I am back from a builder of small machining centres. Each of their tables rides on four flanged ball linear guide carriages of size 35, one at each corner, and each carriage has its own short rail. The machine drives the table and stops it. They want 60,000 carriages a year, each with its rail.

**What it must fit.** The carriage is a flange block 35 to ISO 12090-1: top face 48 mm above the bed, 100 mm wide, four M10 holes on 82 by 62 mm, a reference side 33 mm from the rail's flank, and 7.5 mm clear of the bed. Some tables are bolted from above with M10, others from below with M8. The rail is 34 mm wide and 29 mm high, held by M8 screws at 80 mm pitch on a bed land 280 mm long. The lands are milled, not scraped, so the rails never lie quite true to each other.

**What it must do.**
- Carry 12 kN down, up or sideways for 5,000 km.
- Take 40 kN straight down in a crash, with no mark on its running surfaces.
- Travel 130 mm on that rail with dirt still kept out, at up to 2 m/s.
- Have no play, yet move by hand with less than 30 N when greased and unloaded.
- Weigh no more than 2.2 kg without the rail.
- Lose nothing when a fitter slides it off the rail.
- Live among chips and coolant, from 0 to 70 °C.
- Take grease from their hand guns, which fit DIN 71412 heads, from whichever side of the machine is open.

**Price and shop.** Works cost should stay under 60 euros for carriage and rail together. We make hardened steel machine parts. We have no profile grinder, and assembly is by hand at benches.

---

**Four corners, four short rails**

I start with life. Ball guides are rated for 100 km, and life grows with the cube of rating over load. For 5,000 km at 12 kN I need 12 × ∛50 = 44 kN of dynamic rating, the same down, up and sideways. That points to four rows of balls bearing at 45 degrees, so that two rows share the load whichever way it comes.

The rows can face inward or outward. With balls 16.5 mm out and 9.5 mm apart in height, contact lines that meet inside the rail pass 8.3 mm from its centre. If they met outside, the lever would be 15 mm and the block about three times stiffer in roll. On milled lands that stiffness would only turn the rails' errors into ball load, so I take the inward, softer arrangement.

Travel limits the length: 280 less two 0.5 mm end chamfers less 130 leaves 149 mm over the seal lips. The ends take 33 mm, so the steel body could be 116 mm long. It weighs about 18 g per millimetre, though, and at 116 mm the carriage would reach 2.3 kg. At 80 mm a row holds at most 12 loaded balls. Rating follows roughly the two-thirds power of that number, so life falls to about 4,700 km. I settle on 100 mm, with up to 15 loaded balls of 6.35 mm a row and an estimated rating of 50.2 kN. Balls of 5.556 mm, 17 to a row, would give about 43 kN, just too little.

A cage between the balls would run more quietly, but it adds a moulded belt to each of four circuits. The price aim decides against it. The balls run touching, 36 to a circuit, about one short of full so that they cannot jam.

**Getting the balls round**

Each row needs a way back. I drill 6.8 mm return bores through the body, 12 mm from the loaded rows, which gives a turn of 6 mm radius. Placed on the 45 degree contact line, the lower bores would leave 0.1 mm of steel above the body's underside. At 30 degrees they leave 2.6 mm.

The turns sit in two end caps. The outside of a turn reaches 6 + 3.4 = 9.4 mm deep, so a 12 mm cap leaves at least 2 mm behind it, even where its front is cored out. At 120,000 a year, moulded PA6-GF30 pays for its tool, slides included. The inside of each pair of turns is a separate acetal guide, because a curved tunnel cannot be drawn from a mould in one piece.

At 2 m/s the balls move at 1 m/s. A pointed scoop, 0.15 mm clear of the rail's groove, lifts each one over a 30 degree ramp that runs tangent into the turn. Two 6.4 mm spigots in 6.5 mm seats line the cap up with the body.

Four M4 screws hold each cap at only 0.5 N·m. That gives about 625 N a screw, or 27 MPa under the head. Thread lock keeps the screws from turning, but not the plastic from creeping at 70 °C; a warm test must show what clamp is left.

Grease enters a central M6 × 0.75 port and divides left and right along the body's end face. It passes behind each guide to a hole midway between its two turns, so upper and lower rows have equal ways. The bought elbow nipple is aimed to either side and locked by a nut; a plug closes the far port. Each cap also has a blind port in either side, closed at its bottom by a 1 mm skin that can be pierced for a side nipple.

**The steel: tough inside, and hard where it runs**

The body is a saddle with a bridge 14 mm thick under the shallow channels in its top. Lifted with 12 kN, each side carries 6 kN. The table bolts pull 24.5 mm outside the balls, and the outward push acts 20.5 mm below the bridge's middle. So 6 kN × 45 mm over 100 × 14² / 6 gives 83 MPa, plus 4 MPa of plain tension. That leaves out the notch at the 0.5 mm corner radii under the bridge, so fatigue there must be worked out before release. I choose 20MnCr5 for its hard case.

A block milled from bar would start at 100 × 100 × 40.5 mm, or 3.2 kg, for a part of about 1.7 kg. I forge a channel instead, with 5 degrees of draft on the skirt feet, then mill, drill and broach it, case-harden it, and grind and hone it. The M10 threads have an 8.5 mm core, which passes an M8 bolt from below, and 15 mm reliefs take its 13 mm head.

The rail is drawn C45, sawn and drilled, with its head induction hardened. Both tracks have a groove radius of 3.3 mm, 0.52 of the ball. Counterbores 12 mm deep take an 8 mm screw head and a 3.7 mm flush cap, so no chips ride under the seals in the holes.

A side load of 12 kN, 24.25 mm up, tips the rail about the edge of its foot, 16.3 mm from the screws. That asks for 18 kN of clamp. One M8 of class 10.9 at 30 N·m gives about 19 kN, so that class and torque must go into the fitting instructions. The scatter of tightening can eat that margin, though; what the neighbouring screws add is still to be calculated. Friction under all four screws, at 0.15, holds only about 11 kN sideways, so the rail also needs a shoulder on the bed and a low clamp against its other side. A carriage held by four M8 bolts needs the same at the table. I have yet to ask the builder for both.

**Keeping balls in and chips out**

Off the rail, the body's grooves reach partly round the balls and acetal retainers close the rest. One tray serves both upper rows and two upright strips serve the lower ones. The opening is 5.7 mm against a 6.35 mm ball. Retainers are 99.2 mm long between caps 100 mm apart, and acetal outgrows steel by about 0.5 mm at 70 °C.

Each end seal is nitrile rubber on a 1 mm steel core, with a lip that points outward and grips by 0.2 mm. I could clamp it under the cap screws, but then changing a worn seal would loosen the cap and free the balls. So the core hooks over two lugs under the cap and is clamped at the grease port. Side seals close the gap along the rail's lower flanks.

**Bench order**

The fitter lays greased balls and guides into each cap and pegs the lower retainers into the upturned body. The far cap goes on, then the upper retainer, the remaining balls and the near cap. Side seals, end seals, washers, plug and nipple follow, and the carriage slides onto the rail from its end. The rail's hole caps are driven in once it is screwed to the machine.

**Verdicts**

- Mounting sizes and the rail on its land: met. Top at 48 mm, 100 mm wide, holes on 82 × 62 mm, reference side 50 − 17 = 33 mm from the rail's flank, 7.5 mm clear; rail 34 × 29 × 280 mm, screws at 80 mm.
- Bolting from above or below: met, but an M8 × 25 with its head is 33 mm long and there are 32.5 mm under the flange, so the lower bolts go in before the carriage is on its rail. The 24.5 mm left under their heads then asks for a short key.
- Rails not quite true to each other: to be tested.
- 12 kN for 5,000 km: (50.2 / 12)³ × 100 km = 7,300 km on an estimated rating; to be tested.
- 40 kN crash: 40 / (30 × cos 45°) = 1.9 kN a ball, about half of what I estimate it can stand; to be tested.
- Travel: met, 146 mm with both lips on the rail.
- 2 m/s: to be tested, above all on the thin scoop tips.
- No play: missed in series. Balls are chosen for 0.01 mm of squeeze, but the tracks must lie within 0.02 mm. Honing smooths a groove without correcting its place. This needs a profile grinder, ours or a supplier's.
- Push under 30 N: I estimate 10 to 20 N; to be tested.
- Mass: met, about 2.0 kg against 2.2: body 1.7, balls 0.15, all else under 0.2.
- Nothing lost off the rail: 5.7 mm nominal, but with a lower retainer rocked I estimate 6.1 mm at the caps. That is a thin margin; to be tested.
- Chips, coolant and 0 to 70 °C: the retainers have room to grow, but PA6 caps swell in coolant, and whether the scoops keep their 0.15 mm must be worked out; sealing is to be tested, and heavy chips will need bellows on the machine, a question still to be put to its builder.
- Greasing from either side: met, with a DIN 71412 head on the elbow, but the nipple is aimed with the carriage off the rail.
- 60 euros: not costed, and open until the profile grinding is priced too. The forged blank, cageless balls, moulded caps and stamped cores serve it.

The carriage has no stops of its own, so the machine must keep it on the rail.

design.py (build123d, millimetres) builds the pieces and their assembly, and ends with product, the parts list, where each made piece names the folder of its shop programs. Its other words: bodies: what moves as one, the first standing still; joins: how the copies of a body hold; joints: a tree, each at 0 in the pose drawn; order: each copy with the way it comes from, and how far; show: about six seconds of the product at work; stands: false if it is held, hung or bolted down; mounted: what a wall, door or bench holds; comes_out: pulls right out; hosted: borne by the machine named in part_of; part_of: the larger machine; yearly: how many are made in a year; spec: the ratings, loads, sizes and flows of such a product; tolerances: datums, sizes and fits that matter, by piece.

FILE: design.py
"""Flanged ball linear guide carriage, size 35, on a length of its rail. Sections lie in XZ; the rail runs along y."""
from math import cos, radians, sin, tan

from build123d import *


# Rail: size 35 profile rail, ISO 12090-1
RAIL_W, RAIL_H, WAIST_W, RAIL_TOP_W = 34, 29, 24, 25
FOOT_H, FOOT_CHAMFER, GROOVE_LEAD = 5.5, 0.7, 2
SHOULDER_ANGLE = 15  # leaves each groove wider than a ball's contact patch at the static rating
RAIL_LEAD = 0.5  # chamfer that leads the seals onto the rail's ends
RAIL_L, RAIL_PITCH, RAIL_HOLES = 280, 80, 4
RAIL_HOLE_D, RAIL_CBORE_D, RAIL_CBORE_DEEP = 9, 14, 12  # for M8 socket screws

# Ball circuits: four rows, face to face
BALL_D, GROOVE_R, CONTACT_ANGLE, PRELOAD = 6.35, 3.3, 45, 0.01  # the preload is set by the choice of ball grade
ROW_X, ROW_MID_Z, ROW_SPAN = 16.5, 24.25, 9.5
TURN_R, TURN_TILT, RETURN_D = 6, 30, 6.8
STRAIGHT_BALLS, BALL_PITCH, TURN_STEP = 15, 6.55, 66  # 36 to a circuit, one ball short of full
CROWN, CROWN_L = 0.03, 4  # relief at the raceways' ends
MOUTH, MOUTH_L = 0.3, 1.5  # lead-in, which starts below the return guide's track

# Body: size 35 flange block, ISO 12090-1
BODY_W, BODY_L, TOP_Z, BOTTOM_Z = 100, 100, 48, 7.5
HOLES_X, HOLES_Y, HOLE_D, HOLE_CSK_D = 82, 62, 10, 11.6
FLANGE_Z, DATUM_Z, DATUM_STEP, EDGE_CHAMFER = 31.5, 35.5, 0.6, 1.5
SKIRT_W, SKIRT_Z, SKIRT_ANGLE, FLANGE_R = 69, 13, 20, 3
FORGE_DRAFT = 5  # on the foot of each skirt
PAD_W, CHANNEL_W, CHANNEL_DEEP = 20, 13, 1
RELIEF_D, RELIEF_Z = 15, 32.5  # takes the head of an M8 bolt from below
ROOT_R = 0.5  # in inside corners, against cracks
CEILING_Z, LEG_X, WALL_X, REBATE_X, REBATE_Z = 33, 16.2, 17.6, 22.7, 9.7  # tunnel for the rail
SCREW_D, SCREW_L, TAP_D, TAP_DEEP, DRILL_DEEP, DRILL_POINT = 4, 12, 3.3, 10, 13, 0.6  # cap screws
UPPER_SCREW, LOWER_SCREW = (15, 40.5), (28, ROW_MID_Z)
SPIGOT_D, SPIGOT_L, SPIGOT_SEAT_DEEP = 6.5, 2.6, 3  # the spigots enter before the retainers' ends do
RECESS_D, RECESS_X, RECESS_Z = 10, 15.6, 12  # under each leg, for a lower retainer's tab
PEG_D, PEG_X, PEG_L, PEG_HOLE_Z = 2, 18.6, 2.2, 14.5

# End cap
CAP_W, CAP_TOP_Z, CAP_T, CAP_TOP_R, CAP_CHAMFER, CAP_GAP = 67, 46.5, 12, 2.5, 2.5, 0.4
SIDE_PORT_D, SIDE_PORT_Y, SIDE_PORT_Z, SIDE_PORT_DEEP = 4, 6, 40.5, 2.5
SKIN = 1  # between a side port and its grease way, pierced to take a side nipple
PORT_Z, PORT_D, PORT_PITCH = 39, 6, 0.75  # M6 x 0.75 grease port
WALL, FLOOR, POCKET_R, DRAFT, PLAY = 2, 4, 1, 0.6, 0.1
FIT, LEAD = 0.05, 0.3  # play a side and lead-in of all that lines up the ball paths
GATE_ROOM, GATE_X, GATE_W = 0.4, 2.75, 1.8  # for the gate scars on guides and retainers
SCREW_HOLE_D, SCREW_CBORE_D = 4.4, 7.6  # the screws are locked and take 0.5 N m only
SCOOP_ANGLE, SCOOP_GAP, SCOOP_LAND = 30, 0.15, 0.25  # the tip lies lower than where a ball meets the ramp
SCOOP_D, SCOOP_Y, SCOOP_SWEEP, RAMP_L, SHUT_OFF = 7.5, 4.8, 30, 2.5, 3
DUCT_Z, DUCT_W, DUCT_DEEP, FEED_D = 35.7, 2, 1.2, 1.5  # grease ways
RIB_W, RIB_H = 0.4, 0.04  # ribs all round the ducts, which the screws press onto the body

# Return guide and retainers
GUIDE_R, GUIDE_W, GUIDE_CONE, WEB_W, WEB_T = 4.5, 8.4, 0.08, 4.4, 2.4
CRADLE_R, LIP_X, LIP_RISE, BACK_GAP = 3.35, 12.5, 0.4, 0.2
END_PLAY = 0.8  # acetal grows 0.6 more than the body at 80 C
TRAY_W, TRAY_T, TAB_W, TAB_L = 30, 1.5, 16, 2.5
LOWER_Z, TONGUE_W, TONGUE_H, TONGUE_X = 10.6, 1.6, 3.4, 14.8

# Seals
SEAL_T, SEAL_EDGE_R = 3, 0.8
LIP_OUT, LIP_TIP, LIP_RELIEF, LIP_GRIP = 1.5, 0.8, 1, 0.2  # the lip points outward at 15 degrees to the rail, and bends
CORE_T, CORE_INSET, CORE_GAP, CORE_R, CORE_Z, KEY_HOLE_D, PORT_CLEAR_D = 1, 1.4, 2.2, 1, 10.5, 4, 6.2
# The end faces are plain: each core hooks over two lugs under its cap, and is screwed tight at the port
HOOK_X, HOOK_Z, HOOK_W, HOOK_L, HOOK_R = 26.5, 7.8, 7, 7.5, 0.5
EYE_Y, EYE_W, EYE_L, LUG_W, LUG_H = 4.5, 3.4, 3, 2.4, 1.8
STRIP_W, STRIP_X, RUBBER_T, TIP_T, SIDE_GRIP = 4, 19.3, 1, 0.7, 0.3

# Bought parts
NIPPLE_BODY_D, NIPPLE_ELBOW, NIPPLE_ANGLE, NIPPLE_COLLAR_AF = 10.5, 4, 67.5, 9
NUT_AF, NUT_H, AIM = 10, 3, 0.4  # the nipple is aimed within half a turn either way, then locked
WASHER_D, WASHER_BORE, WASHER_T = 12, 6.4, 1.6
NIPPLE_THREAD_L, PLUG_THREAD_L = 16, 12  # long threads, for a port in plastic
HOLE_CAP_RING_D, HOLE_CAP_H = 14.1, 3.7
BOLT_L, TABLE_T = 25, 12

ROWS = [(side, level) for side in (1, -1) for level in (1, -1)]
SCREWS = [(side * x, z) for x, z in (UPPER_SCREW, LOWER_SCREW) for side in (1, -1)]
SPIGOTS = SCREWS[2:]
FLANGE_HOLES = [(i * HOLES_X / 2, j * HOLES_Y / 2) for i, j in ROWS]
RAIL_HOLE_Y = [(n - (RAIL_HOLES - 1) / 2) * RAIL_PITCH for n in range(RAIL_HOLES)]
GROOVE_OFFSET = GROOVE_R - BALL_D / 2 + PRELOAD / 2
CARRIAGE_L = BODY_L + 2 * (CAP_T + SEAL_T + LIP_OUT)
STROKE = RAIL_L - 2 * RAIL_LEAD - CARRIAGE_L  # with both lips on the rail
FLANGE_ROOT_X = SKIRT_W / 2 + (FLANGE_Z - SKIRT_Z) * tan(radians(SKIRT_ANGLE))
FLARE_Z = FOOT_H + (RAIL_W - WAIST_W) / 2
TRAY_Z = CEILING_Z - BACK_GAP
RETAINER_L = BODY_L - END_PLAY
TAB_END_L = RETAINER_L + 2 * TAB_L
SIDE_SEAL_L = BODY_L + 2 * CAP_T  # from end seal to end seal
STRIP_L, STRIP_Z = SIDE_SEAL_L - END_PLAY, REBATE_Z - CORE_T
WELL_X = CAP_W / 2 - SIDE_PORT_DEEP - SKIN - DUCT_W / 2
CATCH_Y = CAP_T - EYE_Y - EYE_L / 2 + 2 * PLAY  # the face of a lug that stops its hook
LUG_CORE_W = LUG_W + 2 * CATCH_Y * tan(radians(SHUT_OFF))  # the groove through which the mould forms that face
BASE = (Align.CENTER, Align.CENTER, Align.MIN)


def row_point(side, level, distance=0, angle=0):
    """(x, z) at a distance from a loaded row's centre line, away from the rail's head."""
    return (side * (ROW_X + distance * cos(radians(angle))),
            ROW_MID_Z + level * (ROW_SPAN / 2 + distance * sin(radians(angle))))


RAIL_GROOVES = [row_point(*row, GROOVE_OFFSET, CONTACT_ANGLE) for row in ROWS]
BODY_GROOVES = [row_point(*row, -GROOVE_OFFSET, CONTACT_ANGLE) for row in ROWS]
RETURN_BORES = [row_point(*row, 2 * TURN_R, TURN_TILT) for row in ROWS]
RACEWAY_END = [(GROOVE_R + MOUTH, 0), (GROOVE_R + CROWN, MOUTH_L), (GROOVE_R, CROWN_L)]  # radius, depth
TURN_X, TURN_Z = row_point(1, 1, TURN_R, TURN_TILT)


def mirrored(half):
    """A whole outline from its right half."""
    return half + [(-x, z) for x, z in reversed(half)]


def turn_plane(level):
    """The plane of a cap's inner face, with the origin on the axis of a right-hand turn and y along it."""
    return Plane.XZ * Pos(*row_point(1, level, TURN_R, TURN_TILT)) * Rot(Z=level * TURN_TILT)


def rail_section(stock=0, root=True):
    """The rail's section, with grinding stock on foot, flanks, top and grooves, and a chamfer in the head's root."""
    w, waist, top = RAIL_W / 2 + stock, WAIST_W / 2, RAIL_TOP_W / 2
    neck, head = top + GROOVE_LEAD, RAIL_H - GROOVE_LEAD * tan(radians(SHOULDER_ANGLE))
    under, chin = 2 * ROW_MID_Z - head, 2 * ROW_MID_Z - RAIL_H
    corner = [(waist, chin - (top - waist)), (top, chin)] if root else [(waist, chin - (top - waist) * tan(radians(SHOULDER_ANGLE)))]
    with BuildSketch() as section:
        Polygon(*mirrored([(w - FOOT_CHAMFER - 2 * stock, -stock), (w, FOOT_CHAMFER + stock), (w, FOOT_H - stock),
                           (waist, FLARE_Z), *corner, (neck, under), (w, under),
                           (w, head), (neck, head), (top - stock / tan(radians(SHOULDER_ANGLE)), RAIL_H + stock)]), align=None)
        with Locations(*RAIL_GROOVES):
            Circle(GROOVE_R - stock, mode=Mode.SUBTRACT)
    return section.sketch


def rail_opening(gap):
    """The rail's section, grown all round by a gap."""
    with BuildSketch() as opening:
        add(rail_section())
        offset(amount=gap)
    return opening.sketch


def rail_notch(gap):
    """The right half of a plain polygon that keeps roughly a gap from the rail, from the top down."""
    head, waist = RAIL_W / 2 + gap, WAIST_W / 2 + gap
    return [(RAIL_TOP_W / 2 + gap, RAIL_H + gap), (head, RAIL_H + gap - (RAIL_W - RAIL_TOP_W) / 2), (head, ROW_MID_Z - gap),
            (waist, ROW_MID_Z - gap - (head - waist)), (waist, FLARE_Z + gap / 2)]


def counterbore(d, deep):
    """A milled seat, from z = 0 down."""
    with BuildPart() as seat:
        with Locations((0, 0, -deep)):
            Cylinder(d / 2, deep, align=BASE)
        fillet(seat.edges().sort_by(Axis.Z)[0], ROOT_R)
    return seat.part


def make_rail():
    with BuildPart() as rail:
        with BuildSketch(Plane.XZ):
            add(rail_section())
        extrude(amount=RAIL_L / 2, both=True)
        chamfer(rail.faces().filter_by(Axis.Y).edges(), RAIL_LEAD)
        with Locations((0, 0, RAIL_H)), Locations(*[(0, y) for y in RAIL_HOLE_Y]):
            Hole(RAIL_HOLE_D / 2)
            add(counterbore(RAIL_CBORE_D, RAIL_CBORE_DEEP), mode=Mode.SUBTRACT)
    return rail.part


def round_corners(sketch, corners):
    """Rounds each (x, z, radius) on both sides."""
    for x, z, radius in corners:
        fillet([sketch.vertices().sort_by_distance((side * x, z))[0] for side in (1, -1)], radius)


def skirt_x(z):
    return SKIRT_W / 2 - (SKIRT_Z - z) * tan(radians(FORGE_DRAFT))


def raceway_room(stock=0):
    """The tunnel where the four raceways widen it; their edges reach round the balls and help to keep them in."""
    with BuildSketch() as room:
        with Locations((0, ROW_MID_Z)):
            Rectangle(2 * WALL_X, ROW_SPAN)
        with Locations(*BODY_GROOVES):
            Circle(GROOVE_R - stock)
    return room.sketch


def make_body():
    w, under, floor = BODY_W / 2, BODY_W / 2 - DATUM_STEP, TOP_Z - CHANNEL_DEEP
    pad, outer_pad = PAD_W / 2, PAD_W / 2 + CHANNEL_W
    with BuildPart() as body:
        with BuildSketch(Plane.XZ) as section:
            Polygon(*mirrored([
                (LEG_X, CEILING_Z), (LEG_X, REBATE_Z), (REBATE_X, REBATE_Z), (REBATE_X, BOTTOM_Z),
                (skirt_x(BOTTOM_Z), BOTTOM_Z), (SKIRT_W / 2, SKIRT_Z), (FLANGE_ROOT_X, FLANGE_Z), (under, FLANGE_Z),
                (under, DATUM_Z), (w, DATUM_Z), (w, TOP_Z - EDGE_CHAMFER), (w - EDGE_CHAMFER, TOP_Z),
                (outer_pad, TOP_Z), (outer_pad - CHANNEL_DEEP, floor), (pad + CHANNEL_DEEP, floor), (pad, TOP_Z)]), align=None)
            round_corners(section, [(FLANGE_ROOT_X, FLANGE_Z, FLANGE_R), (LEG_X, CEILING_Z, ROOT_R),
                                    (REBATE_X, REBATE_Z, ROOT_R), (under, DATUM_Z, ROOT_R)])
            add(raceway_room(), mode=Mode.SUBTRACT)
        extrude(amount=BODY_L / 2, both=True)
        with Locations((0, 0, TOP_Z)), Locations(*FLANGE_HOLES):
            CounterSinkHole(HOLE_D / 2, HOLE_CSK_D / 2, counter_sink_angle=90)
        with Locations(Rot(X=180)), Locations(*FLANGE_HOLES):
            add(counterbore(RELIEF_D, RELIEF_Z), mode=Mode.SUBTRACT)
        with Locations(Rot(X=180)), Locations((RECESS_X, 0), (-RECESS_X, 0)):
            add(counterbore(RECESS_D, RECESS_Z), mode=Mode.SUBTRACT)
        with Locations(Rot(X=180)), Locations((PEG_X, 0), (-PEG_X, 0)):
            Hole(PEG_D / 2, PEG_HOLE_Z)
        with Locations(Plane.XZ), Locations(*RETURN_BORES):
            Hole(RETURN_D / 2)
        for turn in (0, 180):
            with Locations(Rot(Z=turn) * Location(Plane.XZ.offset(BODY_L / 2))):
                with Locations(*SCREWS):
                    Hole(SCREW_D / 2, TAP_DEEP)
                    Hole(TAP_D / 2, DRILL_DEEP)
                    with Locations((0, 0, -DRILL_DEEP - DRILL_POINT)):
                        Cone(0, TAP_D / 2, DRILL_POINT, align=BASE, mode=Mode.SUBTRACT)
                with Locations(*SPIGOTS):
                    Hole(SPIGOT_D / 2, SPIGOT_SEAT_DEEP)
                for (outer, start), (inner, end) in zip(RACEWAY_END, RACEWAY_END[1:]):
                    with Locations(*BODY_GROOVES), Locations((0, 0, -end)):
                        Cone(inner, outer, end - start, align=BASE, mode=Mode.SUBTRACT)
    return body.part


def cap_outline(inset=0):
    with BuildSketch() as outline:
        with Locations((0, (CAP_TOP_Z + BOTTOM_Z) / 2)):
            Rectangle(CAP_W - 2 * inset, CAP_TOP_Z - BOTTOM_Z - 2 * inset)
        chamfer(outline.vertices().group_by(Axis.Y)[0], CAP_CHAMFER)
        fillet(outline.vertices().group_by(Axis.Y)[-1], CAP_TOP_R)
    return outline.sketch


def half_spool(play=0):
    """Half a roller with slightly coned ends, lying on z = 0 along y."""
    r, w = GUIDE_R + play, GUIDE_W / 2 + play
    with BuildPart() as spool:
        with BuildSketch():
            Polygon((0, -w), (r, GUIDE_CONE - w), (r, w - GUIDE_CONE), (0, w), align=None)
        revolve(axis=Axis.Y, revolution_arc=-180)
    return spool.part


def half_wheel(grow=0):
    """The room that the balls sweep in a half turn, and all inside it."""
    r = RETURN_D / 2 + grow
    with BuildPart() as wheel:
        with BuildSketch():
            with BuildLine():
                Polyline((TURN_R, r), (0, r + GUIDE_CONE), (0, -r - GUIDE_CONE), (TURN_R, -r))
                ThreePointArc((TURN_R, -r), (TURN_R + r, 0), (TURN_R, r))
            make_face()
        revolve(axis=Axis.Y, revolution_arc=-180)
    return wheel.part


def scoop_room():
    """A turn's entry: a straight ramp, tangent to the turn, that ends in a thin pointed tongue in the rail's groove."""
    a, tip = radians(SCOOP_ANGLE), TURN_R + BALL_D / 2 - SCOOP_GAP - SCOOP_LAND
    tip_depth = (TURN_R + RETURN_D / 2 - tip * cos(a)) / sin(a)
    with BuildPart() as room:
        with BuildSketch(Pos(X=-TURN_R)):
            Circle(SCOOP_D / 2)
        extrude(amount=SCOOP_Y, taper=SHUT_OFF)
        split(bisect_by=Plane(Pos(-tip, 0, tip_depth) * Rot(Y=-SCOOP_SWEEP)), keep=Keep.BOTTOM)
        with BuildSketch(Rot(Y=SCOOP_ANGLE) * Pos(X=-TURN_R)):
            Circle(RETURN_D / 2)
        extrude(amount=-RAMP_L)
        split(bisect_by=Plane.XY)
    return room.part


def cap_ducts():
    """The grease ways in the right half of a cap's inner face: from the port to the guide, and on to the side port."""
    with BuildSketch() as ducts:
        with Locations((0, DUCT_Z - DUCT_W / 2)):
            Rectangle(TURN_X, DUCT_W, align=Align.MIN)
            Rectangle(DUCT_W, 2 * DUCT_W, align=Align.MIN)
        with Locations((TURN_X - DUCT_W, SIDE_PORT_Z + DUCT_W / 2)):
            Rectangle(DUCT_W, SIDE_PORT_Z - DUCT_Z, align=(Align.MIN, Align.MAX))
            Rectangle(WELL_X - TURN_X + 1.5 * DUCT_W, DUCT_W, align=(Align.MIN, Align.MAX))
    return ducts.sketch


def cap_hollows():
    """All that is sunk into a cap's inner face: turns, scoops, guide seats, grease ways and slots."""
    with BuildPart() as hollows:
        for level in (1, -1):
            with Locations(turn_plane(level)):
                add([half_wheel(), scoop_room(), half_spool(FIT)])
                with Locations((GATE_X, level * GUIDE_W / 2)):
                    Box(GATE_W, 2 * GATE_ROOM, GATE_W, align=BASE)
        # The guide's web, and the chamber before it that feeds both turns alike
        for width, deep, taper in ((WEB_W + 2 * FIT, WEB_T + FIT, 0), (DUCT_W, GUIDE_R + DUCT_DEEP, DRAFT)):
            with BuildSketch(Plane.XZ * Pos(TURN_X, ROW_MID_Z)):
                Rectangle(width, 2 * (TURN_Z - ROW_MID_Z))
            extrude(amount=deep, taper=taper)
        with BuildSketch(Plane.XZ):
            add(cap_ducts())
        extrude(amount=DUCT_DEEP)
        with BuildSketch(Plane.XZ * Pos(WELL_X, SIDE_PORT_Z)):
            Rectangle(DUCT_W, DUCT_W)
        extrude(amount=SIDE_PORT_Y + DUCT_W / 2, taper=DRAFT)
        with BuildSketch(Plane.XZ * Pos(HOOK_X, BOTTOM_Z)):
            Rectangle(LUG_CORE_W, 2 * LUG_H)
        extrude(amount=CATCH_Y, taper=SHUT_OFF)
        for at, w, h in (((0, TRAY_Z - TRAY_T / 2), TAB_W + 2 * PLAY, TRAY_T + 2 * PLAY),
                         ((TONGUE_X, LOWER_Z + TONGUE_H / 2), TONGUE_W + 2 * FIT, TONGUE_H + 2 * FIT)):
            with BuildSketch(Plane.XZ * Pos(*at)):
                Rectangle(w, h)
            extrude(amount=TAB_L + GATE_ROOM)
            with BuildSketch(Plane.XZ * Pos(*at)):
                Rectangle(w + 2 * LEAD, h + 2 * LEAD)
            extrude(amount=LEAD, taper=45)
        mirror(about=Plane.YZ)
    return hollows.part


def cap_ribs():
    """A fine rib round the port and the grease ways, from guide seat to guide seat."""
    with BuildSketch() as ways:
        add(cap_ducts())
        mirror(about=Plane.YZ)
        with Locations((0, PORT_Z)):
            Circle(PORT_D / 2)
    with BuildPart() as ribs:
        with BuildSketch(Plane.XZ):
            offset(ways.sketch, 2 * RIB_W, mode=Mode.ADD)
            offset(ways.sketch, RIB_W, mode=Mode.SUBTRACT)
            for side in (1, -1):
                with Locations(Pos(side * TURN_X, TURN_Z) * Rot(Z=side * TURN_TILT)):
                    Rectangle(2 * (GUIDE_R + PLAY), GUIDE_W + 2 * GATE_ROOM, mode=Mode.SUBTRACT)
        extrude(amount=-RIB_H)
    return ribs.part


def hook_rooms():
    """The recess under each leg of a cap that takes a hook of the seal's core, with the lug left standing in it."""
    with BuildPart() as rooms:
        with BuildSketch(Plane.XZ.offset(CAP_T) * Pos(HOOK_X, BOTTOM_Z)):
            Rectangle(HOOK_W + 4 * PLAY, 2 * LUG_H)
        extrude(amount=-HOOK_L - CAP_GAP, taper=DRAFT)
        with BuildSketch(Plane.XZ * Pos(HOOK_X, BOTTOM_Z)):
            Rectangle(LUG_CORE_W, 4 * LUG_H)
        extrude(amount=CATCH_Y + LUG_W, taper=SHUT_OFF, mode=Mode.SUBTRACT)
        mirror(about=Plane.YZ)
    return rooms.part


def side_seal_slots():
    """Each takes the bare edge of a strip; the step over the lip keeps the strip from sliding out toward the rail."""
    with BuildSketch() as slots:
        with Locations((STRIP_X, STRIP_Z + CORE_T / 2)):
            Rectangle(STRIP_W + 2 * PLAY, CORE_T + 2 * PLAY)
        with Locations((0, STRIP_Z + CAP_GAP)):
            Rectangle(STRIP_X + CAP_GAP, STRIP_Z, align=(Align.MIN, Align.MAX))
        mirror(about=Plane.YZ)
    return slots.sketch


def side_port(side):
    """The blind port in one side of a cap."""
    with BuildPart() as port:
        with BuildSketch(Plane((side * CAP_W / 2, -SIDE_PORT_Y, SIDE_PORT_Z), z_dir=(-side, 0, 0))):
            Circle(SIDE_PORT_D / 2)
        extrude(amount=SIDE_PORT_DEEP, taper=2 * DRAFT)
    return port.part


def cap_coring():
    """The two pockets under the end seal that bring the cap to even walls."""
    front = Plane.XZ.offset(CAP_T)
    with BuildPart() as coring:
        with BuildSketch(front):
            add(cap_outline(WALL))
            split(bisect_by=Plane.YZ.offset(WALL / 2))
            Polygon(*mirrored([(LEG_X + WALL, BOTTOM_Z)] + rail_notch(CAP_GAP + WALL)[::-1]), align=None, mode=Mode.SUBTRACT)
            with Locations((0, REBATE_Z)):
                Rectangle(2 * (STRIP_X + WALL) + STRIP_W, 2 * WALL, mode=Mode.SUBTRACT)
            with Locations(UPPER_SCREW, LOWER_SCREW, (0, PORT_Z)):
                Circle(SCREW_CBORE_D / 2 + WALL, mode=Mode.SUBTRACT)
            with Locations((HOOK_X, BOTTOM_Z)):
                Rectangle(HOOK_W + 2 * WALL, 2 * (LUG_H + WALL), mode=Mode.SUBTRACT)
            offset(amount=-POCKET_R)
            offset(amount=POCKET_R)
        extrude(amount=FLOOR - CAP_T)
        draft(coring.faces().filter_by(Axis.Y, reverse=True), -front, DRAFT)
        fillet(coring.edges().group_by(Axis.Y)[-1], ROOT_R)
        with Locations(turn_plane(1), turn_plane(-1)):
            add(half_wheel(WALL), mode=Mode.SUBTRACT)
        with BuildSketch(Plane.XZ * Pos(TURN_X, ROW_MID_Z)):
            Rectangle(DUCT_W + 3 * WALL, ROW_SPAN)
        extrude(amount=GUIDE_R + DUCT_DEEP + WALL, mode=Mode.SUBTRACT)
        with BuildSketch(Plane.XZ * Pos(WELL_X - DUCT_W / 2 - WALL, SIDE_PORT_Z - SIDE_PORT_D / 2 - WALL)):
            Rectangle(CAP_T, CAP_T, align=Align.MIN)
        extrude(amount=SIDE_PORT_Y + SIDE_PORT_D / 2 + WALL, taper=DRAFT, mode=Mode.SUBTRACT)
        mirror(about=Plane.YZ)
    return coring.part


def make_end_cap():
    """Inner face on y = 0; the cap stands out toward -y."""
    with BuildPart() as cap:
        with BuildSketch(Plane.XZ):
            add(cap_outline())
            add([rail_opening(CAP_GAP), side_seal_slots()], mode=Mode.SUBTRACT)
            with Locations(*RAIL_GROOVES):
                Circle(GROOVE_R - SCOOP_GAP)
        extrude(amount=CAP_T)
        draft(cap.faces().filter_by(Axis.Y, reverse=True), Plane.XZ, DRAFT)
        with BuildSketch(Plane.XZ):
            with Locations(*SPIGOTS):
                Circle(SPIGOT_D / 2 - FIT)
        extrude(amount=-SPIGOT_L)
        chamfer(cap.faces().group_by(Axis.Y)[-1].edges(), LEAD)
        add([cap_hollows(), cap_coring(), hook_rooms(), side_port(1), side_port(-1)], mode=Mode.SUBTRACT)
        add(cap_ribs())
        with Locations(Plane.XZ.offset(CAP_T)):
            with Locations(*SCREWS):
                Hole(SCREW_HOLE_D / 2)
            with Locations((0, PORT_Z)):
                Hole(PORT_D / 2)
        with BuildSketch(Plane.XZ.offset(CAP_T)):
            with Locations(*SCREWS):
                Circle(SCREW_CBORE_D / 2)
        extrude(amount=FLOOR - CAP_T, taper=DRAFT, mode=Mode.SUBTRACT)
    return cap.part


def guide_duct():
    """The grease way along a guide's back, from the cap's duct to the hole midway between the turns."""
    with BuildPart() as duct:
        with BuildSketch(Plane.XZ):
            with Locations((TURN_X, ROW_MID_Z)):
                SlotCenterToCenter(2 * (TURN_Z - ROW_MID_Z), DUCT_W, rotation=90)
            for level in (1, -1):
                with Locations(Pos(*row_point(1, level, TURN_R, TURN_TILT)) * Rot(Z=level * (90 + TURN_TILT))):
                    Rectangle(GUIDE_W / 2 + DUCT_DEEP, DUCT_W - PLAY, align=(Align.MIN, Align.CENTER))
        extrude(amount=DUCT_DEEP)
    return duct.part


def make_return_guide():
    """The inside of both turns on one side, as it lies in the right leg of a cap."""
    with BuildPart() as guide:
        with BuildSketch(Plane.XZ):
            with Locations((TURN_X, ROW_MID_Z)):
                Rectangle(WEB_W, 2 * (TURN_Z - ROW_MID_Z))
        extrude(amount=WEB_T)
        with Locations(turn_plane(1), turn_plane(-1)):
            add(half_spool())
            Torus(TURN_R, RETURN_D / 2, rotation=(90, 0, 0), mode=Mode.SUBTRACT)
        with Locations(Plane.XZ * Pos(TURN_X, ROW_MID_Z)):
            Hole(FEED_D / 2)
        add(guide_duct(), mode=Mode.SUBTRACT)
    return guide.part


def make_upper_retainer():
    lip_z, plate_z = ROW_MID_Z + ROW_SPAN / 2 + LIP_RISE, TRAY_Z - TRAY_T
    with BuildPart() as tray:
        with BuildSketch(Plane.XY.offset(TRAY_Z)):
            Rectangle(TRAY_W, RETAINER_L)
        extrude(amount=lip_z - TRAY_Z, taper=DRAFT)
        with BuildSketch(Plane.XZ) as hollow:
            Polygon(*mirrored([(LIP_X, lip_z), (LIP_X - WALL / 2, plate_z)]), align=None)
            fillet(hollow.vertices().group_by(Axis.Y)[-1], POCKET_R)
            with Locations(row_point(1, 1), row_point(-1, 1)):
                Circle(CRADLE_R)
        extrude(amount=BODY_L, both=True, mode=Mode.SUBTRACT)
        with Locations((0, 0, plate_z)):
            Box(TAB_W, TAB_END_L, TRAY_T, align=BASE)
    return tray.part


def make_lower_retainer():
    """Tall tongues in the caps keep it upright; a tab and peg in the body hold its middle."""
    lip_z, back = ROW_MID_Z - ROW_SPAN / 2 - LIP_RISE, LEG_X - BACK_GAP
    with BuildPart() as retainer:
        with BuildSketch(Plane.XY.offset(LOWER_Z)):
            with Locations(((LIP_X + back) / 2, 0)):
                Rectangle(back - LIP_X, RETAINER_L)
        extrude(amount=lip_z - LOWER_Z, taper=DRAFT)
        with Locations(Plane.XZ), Locations(row_point(1, -1)):
            Hole(CRADLE_R)
        with Locations((TONGUE_X, 0, LOWER_Z)):
            Box(TONGUE_W, TAB_END_L, TONGUE_H, align=BASE)
        with BuildSketch(Plane.XY.offset(LOWER_Z) * Pos(X=RECESS_X)):
            Circle(RECESS_D / 2 - ROOT_R)
            split(bisect_by=Plane.YZ)
        extrude(amount=RECESS_Z - LOWER_Z)
        with Locations((PEG_X, 0, RECESS_Z)):
            Cylinder(PEG_D / 2 - FIT, PEG_L, align=BASE)
        chamfer(retainer.faces(Select.LAST).sort_by(Axis.Z)[-1].edges(), LEAD)
    return retainer.part


CORE_X, BEND_Z = CAP_W / 2 - CORE_INSET, HOOK_Z + CORE_T + HOOK_R


def core_outline(hook_end):
    """The corners of a core, with its hooks ending at that z."""
    inner, outer = HOOK_X - HOOK_W / 2, HOOK_X + HOOK_W / 2
    return mirrored(rail_notch(CORE_GAP) + [(LEG_X, CORE_Z), (inner, CORE_Z), (inner, hook_end), (outer, hook_end),
                                            (outer, CORE_Z + CORE_R), (CORE_X, CORE_Z + 2 * CORE_R), (CORE_X, CAP_TOP_Z - CORE_INSET)])


def core_hook():
    with BuildPart() as hook:
        with BuildSketch(Plane.YZ.offset(HOOK_X) * Pos(HOOK_R, BEND_Z)):
            Circle(HOOK_R + CORE_T)
            Circle(HOOK_R, mode=Mode.SUBTRACT)
            Rectangle(HOOK_L, HOOK_L, align=Align.MAX, mode=Mode.INTERSECT)
        extrude(amount=HOOK_W / 2, both=True)
        with BuildSketch(Plane.XY.offset(HOOK_Z) * Pos(X=HOOK_X)) as tab:
            with Locations((0, (HOOK_R + HOOK_L) / 2)):
                Rectangle(HOOK_W, HOOK_L - HOOK_R)
            fillet(tab.vertices().group_by(Axis.Y)[-1], CORE_R)
            with Locations((0, EYE_Y)):
                RectangleRounded(EYE_W, EYE_L, HOOK_R, mode=Mode.SUBTRACT)
        extrude(amount=CORE_T)
    return hook.part


def make_end_seal_core():
    with BuildPart() as core:
        with BuildSketch(Plane.XZ) as plate:
            Polygon(*core_outline(BEND_Z), align=None)
            fillet(plate.vertices().filter_by(lambda corner: corner.Y > BEND_Z + PLAY), CORE_R)
            with Locations(*SCREWS):
                Circle(KEY_HOLE_D / 2, mode=Mode.SUBTRACT)
            with Locations((0, PORT_Z)):
                Circle(PORT_CLEAR_D / 2, mode=Mode.SUBTRACT)
        extrude(amount=CORE_T)
        add([core_hook(), core_hook().mirror(Plane.YZ)])
    return core.part


def funnel(*stations):
    """A solid round the rail above the side seals, through each (gap to the rail, distance from the seal's back)."""
    with BuildPart() as solid:
        for gap, distance in stations:
            with BuildSketch(Plane.XZ.offset(distance)):
                add(rail_section(root=False))
                offset(amount=gap, kind=Kind.INTERSECTION)
                split(bisect_by=Plane.ZX.offset(REBATE_Z + distance * tan(radians(SHUT_OFF))))
        loft(ruled=True)
    return solid.part


def lip_relief():
    """The room behind an end seal's lip."""
    return funnel((LIP_RELIEF, 0), (-LIP_GRIP, SEAL_T + LIP_OUT))


def make_end_seal():
    """Back on y = 0, where the core lies bare. The feet, on which the side seals butt, just clear the rail."""
    with BuildPart() as seal:
        with BuildSketch(Plane.XZ):
            add(cap_outline(CAP_T * tan(radians(DRAFT))))
        extrude(amount=SEAL_T)
        fillet(seal.faces().sort_by(Axis.Y)[0].edges(), SEAL_EDGE_R)
        with BuildSketch(Plane.XZ):
            add(rail_opening(PLAY))
        extrude(amount=SEAL_T, mode=Mode.SUBTRACT)
        add(funnel((LIP_RELIEF, SEAL_T), (LIP_TIP - LIP_GRIP, SEAL_T + LIP_OUT)))
        add([lip_relief(), make_end_seal_core()], mode=Mode.SUBTRACT)
        with Locations(Plane.XZ.offset(SEAL_T) * Pos(0, PORT_Z)):
            CounterBoreHole(PORT_CLEAR_D / 2, WASHER_D / 2 - LIP_GRIP, SEAL_T - CORE_T)
    return seal.part


def make_side_seal_strip():
    with BuildPart() as strip:
        with BuildSketch(Plane.XY.offset(REBATE_Z)):
            with Locations((STRIP_X, 0)):
                RectangleRounded(STRIP_W, STRIP_L, CORE_R)
        extrude(amount=-CORE_T)
    return strip.part


def make_side_seal():
    """Bonded under the inner half of its strip; its lip bears on the flare above the rail's foot."""
    under, tip_z = STRIP_Z - RUBBER_T, STRIP_Z - TIP_T
    tip = WAIST_W / 2 + FLARE_Z - tip_z - SIDE_GRIP / sin(radians(45))
    with BuildPart() as seal:
        with BuildSketch(Plane.XZ):
            Polygon((STRIP_X, under), (STRIP_X, STRIP_Z), (tip, STRIP_Z), (tip, tip_z), (STRIP_X - STRIP_W / 2, under), align=None)
        extrude(amount=SIDE_SEAL_L / 2, both=True)
    return seal.part


def make_grease_nipple():
    """M6 x 0.75 elbow nipple; the 6.5 head is to DIN 71412 and takes a grease gun's coupler. Check ball left out"""
    head = Plane(Pos(0, 0, NIPPLE_ELBOW) * Rot(Y=NIPPLE_ANGLE))
    with BuildPart() as nipple:
        with BuildSketch(Plane.XZ) as elbow:
            r = NIPPLE_BODY_D / 2
            Polygon((0, -NIPPLE_THREAD_L), (PORT_D / 2, -NIPPLE_THREAD_L), (PORT_D / 2, 0), (r, 0),
                    (r, NIPPLE_ELBOW + r), (0, NIPPLE_ELBOW + r), align=None)
            fillet(elbow.vertices().group_by(Axis.Y)[-1].sort_by(Axis.X)[-1], r - 1)
        revolve(axis=Axis.Z)
        with BuildSketch(head.offset(4.5)):
            RegularPolygon(NIPPLE_COLLAR_AF / 2, 6, major_radius=False)
        extrude(amount=2.5)
        with BuildSketch(Plane(head.origin, head.x_dir, -head.y_dir)):
            Polygon((0, 0), (3.75, 0), (3.75, 11), (2.9, 12), (2.9, 13), (3.25, 14), (3.25, 15.8), (2.2, 17.5),
                    (1, 17.5), (1, 17), (0, 17), align=None)
        revolve(axis=Axis(head.origin, head.z_dir))
        with Locations((0, 0, -NIPPLE_THREAD_L)):
            Cylinder(1.25, NIPPLE_THREAD_L + NIPPLE_ELBOW, align=BASE, mode=Mode.SUBTRACT)
    return nipple.part


def make_lock_nut():
    with BuildPart() as nut:  # ISO 4035
        with BuildSketch():
            RegularPolygon(NUT_AF / 2, 6, major_radius=False)
            Circle(PORT_D / 2, mode=Mode.SUBTRACT)
        extrude(amount=NUT_H)
    return nut.part


def make_port_washer():
    with BuildPart() as washer:  # ISO 7089
        Cylinder(WASHER_D / 2, WASHER_T, align=BASE)
        Hole(WASHER_BORE / 2)
    return washer.part


def socket_screw(d, length, head_d, head_h, key):
    with BuildPart() as screw:
        Cylinder(head_d / 2, head_h, align=BASE)
        with Locations((0, 0, -length)):
            Cylinder(d / 2, length, align=BASE)
        ends = screw.edges().filter_by(GeomType.CIRCLE).sort_by(Axis.Z)
        chamfer([ends[0], ends[-1]], d / 12)
        with BuildSketch(Plane.XY.offset(head_h)):
            RegularPolygon(key / 2, 6, major_radius=False)
        extrude(amount=-0.55 * head_h, mode=Mode.SUBTRACT)
    return screw.part


def make_cap_screw():
    return socket_screw(SCREW_D, SCREW_L, 7, 4, 3)  # ISO 4762


def make_port_plug():
    return socket_screw(PORT_D, PLUG_THREAD_L, 11, 2.5, 3)


def make_upper_bolt():
    return socket_screw(HOLE_D, BOLT_L, 16, 10, 8)  # ISO 4762


def make_lower_bolt():
    return socket_screw(8, BOLT_L, 13, 8, 6)  # ISO 4762; M8 passes the core of the M10 thread


def make_hole_cap():
    """Lies flush in a counterbore of the rail, so that no dirt rides under the end seals."""
    r, ring = RAIL_CBORE_D / 2, HOLE_CAP_RING_D / 2
    with BuildPart() as cap:
        with BuildSketch(Plane.XZ):
            Polygon((0, 0), (0, -1), (r - 1, -1), (r - 1, -HOLE_CAP_H), (r - 0.3, -HOLE_CAP_H), (ring, -2.7), (ring, -1.2),
                    (r, -1.2), (r, 0), align=None)
        revolve(axis=Axis.Z)
    return cap.part


def make_ball():
    with BuildPart() as ball:
        Sphere(BALL_D / 2)
    return ball.part


def ball_place(row, across, y):
    x, z = row_point(*row, across, TURN_TILT)
    return Pos(x, y, z)


STRAIGHT_PLACES = [ball_place(row, across, (STRAIGHT_BALLS // 2 - i) * BALL_PITCH)
                   for i in range(STRAIGHT_BALLS) for row in ROWS for across in (0, 2 * TURN_R)]
TURN_PLACES = [ball_place(row, TURN_R * (1 + sin(radians(a))), -TURN_R * cos(radians(a)))
               for a in (0, TURN_STEP, -TURN_STEP) for row in ROWS]
SIDES = [Rot(Z=0), Rot(Z=180)]
ENDS = [turn * Pos(Y=-BODY_L / 2) for turn in SIDES]  # near cap, far cap
LEGS = [Pos(), Pos(Z=2 * ROW_MID_Z) * Rot(Y=180)]
PORT = Plane.XZ.offset(CAP_T + CORE_T + WASHER_T) * Pos(0, PORT_Z)  # on a washer's face

if __name__ == "__main__":
    cap, guide, ball, screw = make_end_cap(), make_return_guide(), make_ball(), make_cap_screw()
    retainer, strip, side_seal = make_lower_retainer(), make_side_seal_strip(), make_side_seal()
    core, end_seal, washer, hole_cap = make_end_seal_core(), make_end_seal(), make_port_washer(), make_hole_cap()
    assembly = Compound(children=[
        Pos(Y=-STROKE / 2) * make_rail(),  # Rail-1
        *[Pos(0, y - STROKE / 2, RAIL_H) * hole_cap for y in RAIL_HOLE_Y],  # Hole cap
        Pos() * make_body(),  # Body-1
        *[end * cap for end in ENDS],  # End cap
        *[end * leg * guide for end in ENDS for leg in LEGS],  # Return guide
        *[place * ball for place in STRAIGHT_PLACES],  # Ball
        *[end * place * ball for end in ENDS for place in TURN_PLACES],  # Ball
        Pos() * make_upper_retainer(),  # Upper retainer-1
        *[side * retainer for side in SIDES],  # Lower retainer
        *[side * strip for side in SIDES],  # Side seal strip
        *[side * side_seal for side in SIDES],  # Side seal
        *[end * (Plane.XZ.offset(FLOOR) * Pos(*at)) * screw for end in ENDS for at in SCREWS],  # Cap screw, thread lock
        *[end * Pos(Y=-CAP_T) * core for end in ENDS],  # End seal core
        *[end * Pos(Y=-CAP_T) * end_seal for end in ENDS],  # End seal
        *[end * PORT * Pos(Z=-WASHER_T) * washer for end in ENDS],  # Port washer
        ENDS[0] * PORT * Rot(Z=15) * make_lock_nut(),  # Lock nut-1
        ENDS[0] * PORT * Pos(Z=NUT_H + AIM) * make_grease_nipple(),  # Grease nipple-1
        ENDS[1] * PORT * make_port_plug(),  # Port plug-1
        Pos(-HOLES_X / 2, -HOLES_Y / 2, TOP_Z + TABLE_T) * make_upper_bolt(),  # Upper bolt-1
        Pos(HOLES_X / 2, -HOLES_Y / 2, RELIEF_Z) * Rot(X=180) * make_lower_bolt(),  # Lower bolt-1
    ])


def copies(piece, first, last):
    return [f"{piece}-{n}" for n in range(first, last + 1)]


def put(names, way, travel):
    return {"put": names, "from": way, "travel": travel}


def filled_cap(n, inward):
    """A cap with greased balls laid into its turns, and its guides over them."""
    first = len(STRAIGHT_PLACES) + (n - 1) * len(TURN_PLACES) + 1
    return {"group": f"cap {n}", "steps": [
        {"put": [f"End cap-{n}"]},
        *[put(copies("Ball", first + k, first + k + 3), inward, 15) for k in range(0, len(TURN_PLACES), len(ROWS))],
        put(copies("Return guide", 2 * n - 1, 2 * n), inward, 10)]}


def bonded(seal, steel, n, way):
    """The rubber is vulcanised onto the steel in its mould, not put on"""
    return {"group": f"{seal} {n}", "steps": [{"put": [f"{steel}-{n}"]}, put([f"{seal}-{n}"], way, 10)]}


def hooked_seal(n, way):
    """An end seal is set against its cap and lifted onto the lugs; the nipple or plug then keeps it up."""
    return [bonded("End seal", "End seal core", n, way), {"put": [f"@End seal {n}"], "path": [[0, 0, -LUG_H], [0, 15 * way[1], 0]]},
            put([f"Port washer-{n}"], way, 10)]


def port_thread(length):
    return [{"male": True, "d": PORT_D, "pitch": PORT_PITCH, "from": [0, 0, 0], "to": [0, 0, -length]}]


def raceway_bands(distance):
    """Place and roughness of four raceways, at their lines of contact."""
    contacts = [row_point(*row, distance, CONTACT_ANGLE) for row in ROWS]
    return [{"at": [x, 0, z], "position": 0.02, "ra": 0.2} for x, z in contacts]


NEAR, FAR, UP, DOWN = [0, -1, 0], [0, 1, 0], [0, 0, 1], [0, 0, -1]
CAP_SCREW, HOLE_CAPS = "Cap screw, thread lock", copies("Hole cap", 1, RAIL_HOLES)
RATING = 50200  # N, dynamic, the same in all four directions
BALLS = len(STRAIGHT_PLACES) + 2 * len(TURN_PLACES)
SEAT_BANDS = [{"at": [x, end * (BODY_L / 2 - 1), z], "d": SPIGOT_D, "size": "H9", "position": 0.05} for x, z in SPIGOTS for end in (1, -1)]
CAP_THREAD = [{"male": False, "d": PORT_D, "pitch": PORT_PITCH, "from": [0, -CAP_T, PORT_Z], "to": [0, -DUCT_DEEP, PORT_Z]}]

product = {
    "name": "Flanged ball linear guide carriage, size 35",
    "yearly": 60000,
    "part_of": "machine tool axis",
    "stands": False,
    "mounted": ["Rail-1"],
    "pieces": {
        "Rail": {"folder": "rail", "material": "steel C45", "finish": "ground steel"},
        "Body": {"folder": "body", "material": "case-hardening steel 20MnCr5", "finish": "ground steel"},
        "End cap": {"folder": "end_cap", "material": "PA6-GF30", "finish": "black plastic", "threads": CAP_THREAD},
        "Return guide": {"folder": "return_guide", "material": "acetal (POM)", "finish": "white plastic"},
        "Upper retainer": {"folder": "upper_retainer", "material": "acetal (POM)", "finish": "black plastic"},
        "Lower retainer": {"folder": "lower_retainer", "material": "acetal (POM)", "finish": "black plastic"},
        "End seal core": {"folder": "end_seal_core", "material": "steel DC01", "finish": "blackened steel"},  # phosphated
        "End seal": {"folder": "end_seal", "material": "rubber NBR", "finish": "black rubber"},
        "Side seal strip": {"folder": "side_seal_strip", "material": "steel DC01", "finish": "blackened steel"},  # phosphated
        "Side seal": {"folder": "side_seal", "material": "rubber NBR", "finish": "black rubber"},
        "Ball": {"bought": f"BALL {BALL_D}"},
        CAP_SCREW: {"bought": f"ISO4762 M{SCREW_D}x{SCREW_L}"},
        "Grease nipple": {"bought": "grease nipple M6x0.75, long thread, 67.5 degree elbow, DIN 71412 head", "material": "zinc steel",
                          "finish": "zinc steel", "grams": 10, "threads": port_thread(NIPPLE_THREAD_L)},
        "Lock nut": {"bought": f"ISO4035 M{PORT_D}x{PORT_PITCH}", "finish": "zinc steel"},
        "Port washer": {"bought": f"ISO7089 M{PORT_D}", "finish": "zinc steel"},
        "Port plug": {"bought": "collared screw plug M6x0.75, long thread, hexagon socket", "material": "zinc steel",
                      "finish": "zinc steel", "grams": 4, "threads": port_thread(PLUG_THREAD_L)},
        "Hole cap": {"bought": "rail hole cap for M8, 14.4 x 3.7, barbed", "material": "acetal (POM)",
                     "finish": "light grey plastic", "grams": 0.4},
        "Upper bolt": {"bought": f"ISO4762 M{HOLE_D}x{BOLT_L}", "finish": "grey steel"},
        "Lower bolt": {"bought": f"ISO4762 M8x{BOLT_L}", "finish": "grey steel", "hosted": True},
    },
    "bodies": {
        "rail": ["Rail-1", *HOLE_CAPS],
        "carriage": ["Body-1", "Upper retainer-1", "Grease nipple-1", "Lock nut-1", "Port plug-1", "Upper bolt-1", "Lower bolt-1",
                     *copies("Ball", 1, BALLS), *copies("Return guide", 1, 4), *copies(CAP_SCREW, 1, 8),
                     *[name for piece in ("End cap", "End seal", "End seal core", "Side seal", "Side seal strip", "Lower retainer",
                                          "Port washer") for name in copies(piece, 1, 2)]],
    },
    "joins": [join for n in (1, 2) for join in ([f"End seal-{n}", f"End seal core-{n}", "overmould"],
                                                [f"Side seal-{n}", f"Side seal strip-{n}", "overmould"])]
    + [[cap, "Rail-1", "press"] for cap in HOLE_CAPS],
    # The carriage has no stops of its own: it runs off either end of the rail.
    "joints": [{"name": "travel", "type": "slide", "on": "rail", "moves": "carriage", "at": [0, 0, ROW_MID_Z],
                "axis": NEAR, "range": [0, STROKE], "comes_out": True}],
    "order": [
        {"put": ["Body-1"]}, put(copies("Lower retainer", 1, 2), DOWN, 20),
        filled_cap(2, NEAR), put(["@cap 2"], FAR, 20), put(copies(CAP_SCREW, 5, 8), FAR, 25),
        put(["Upper retainer-1"], NEAR, 110),
        *[put(copies("Ball", k + 1, k + 8), NEAR, 110) for k in range(0, len(STRAIGHT_PLACES), 2 * len(ROWS))],
        filled_cap(1, FAR), put(["@cap 1"], NEAR, 20), put(copies(CAP_SCREW, 1, 4), NEAR, 25),
        *[step for n in (1, 2) for step in (bonded("Side seal", "Side seal strip", n, DOWN), put([f"@Side seal {n}"], NEAR, CARRIAGE_L))],
        *hooked_seal(1, NEAR), *hooked_seal(2, FAR),
        {"group": "nipple", "steps": [{"put": ["Grease nipple-1"]}, put(["Lock nut-1"], FAR, 20)]},
        put(["@nipple"], NEAR, 20), put(["Port plug-1"], FAR, 15),
        # The hole caps are driven in once the machine's own screws hold the rail down
        {"group": "rail", "steps": [{"put": ["Rail-1"]}, put(HOLE_CAPS, UP, 10)]}, put(["@rail"], NEAR, CARRIAGE_L + 20),
        put(["Upper bolt-1"], UP, 20), put(["Lower bolt-1"], DOWN, 55),
    ],
    "show": [{"move": {"travel": STROKE}, "seconds": 2}, {"move": {"travel": STROKE / 3}, "seconds": 1.2},
             {"move": {"travel": 2 * STROKE / 3}, "seconds": 1}, {"move": {"travel": 0}, "seconds": 1.8}],
    "tolerances": {
        "Body": {"general": "ISO 2768-mK", "datums": [[0, 0, TOP_Z], [BODY_W / 2, 0, PORT_Z], [0, -BODY_L / 2, PORT_Z]],
                 "features": raceway_bands(BALL_D / 2) + SEAT_BANDS},
        "Rail": {"general": "ISO 2768-mK", "datums": [[RAIL_HOLE_D, 0, 0], [RAIL_W / 2, 0, FOOT_H / 2], [0, -RAIL_L / 2, FOOT_H]],
                 "features": raceway_bands(-BALL_D / 2)}},
    "spec": {
        "mates": [["Body-1", "flange block 35"], ["Body-1", "flange block 35 top"], ["Rail-1", "rail 35"], ["Rail-1", "rail 35 foot"]],
        "loads": [{"on": "Body-1", "newtons": RATING, "way": way, "at": [0, 0, TOP_Z]} for way in (DOWN, UP, [1, 0, 0])],
        "work": [{"drive": "travel", "by": "hand", "out": "travel", "travel": STROKE}],
        "flows": [{"of": "grease", "bar": 5, "in": [0, -BODY_L / 2 - CAP_T, PORT_Z], "bore": FEED_D,
                   "out": [TURN_X, -BODY_L / 2 - GUIDE_R - DUCT_DEEP / 2, ROW_MID_Z + level * ROW_SPAN / 2]} for level in (1, -1)],
        "size": [None, BODY_W, None],
        "grams": 3750,  # carriage 2 kg, rail 6.2 kg a metre
        "celsius": [-15, 80],
    },
}
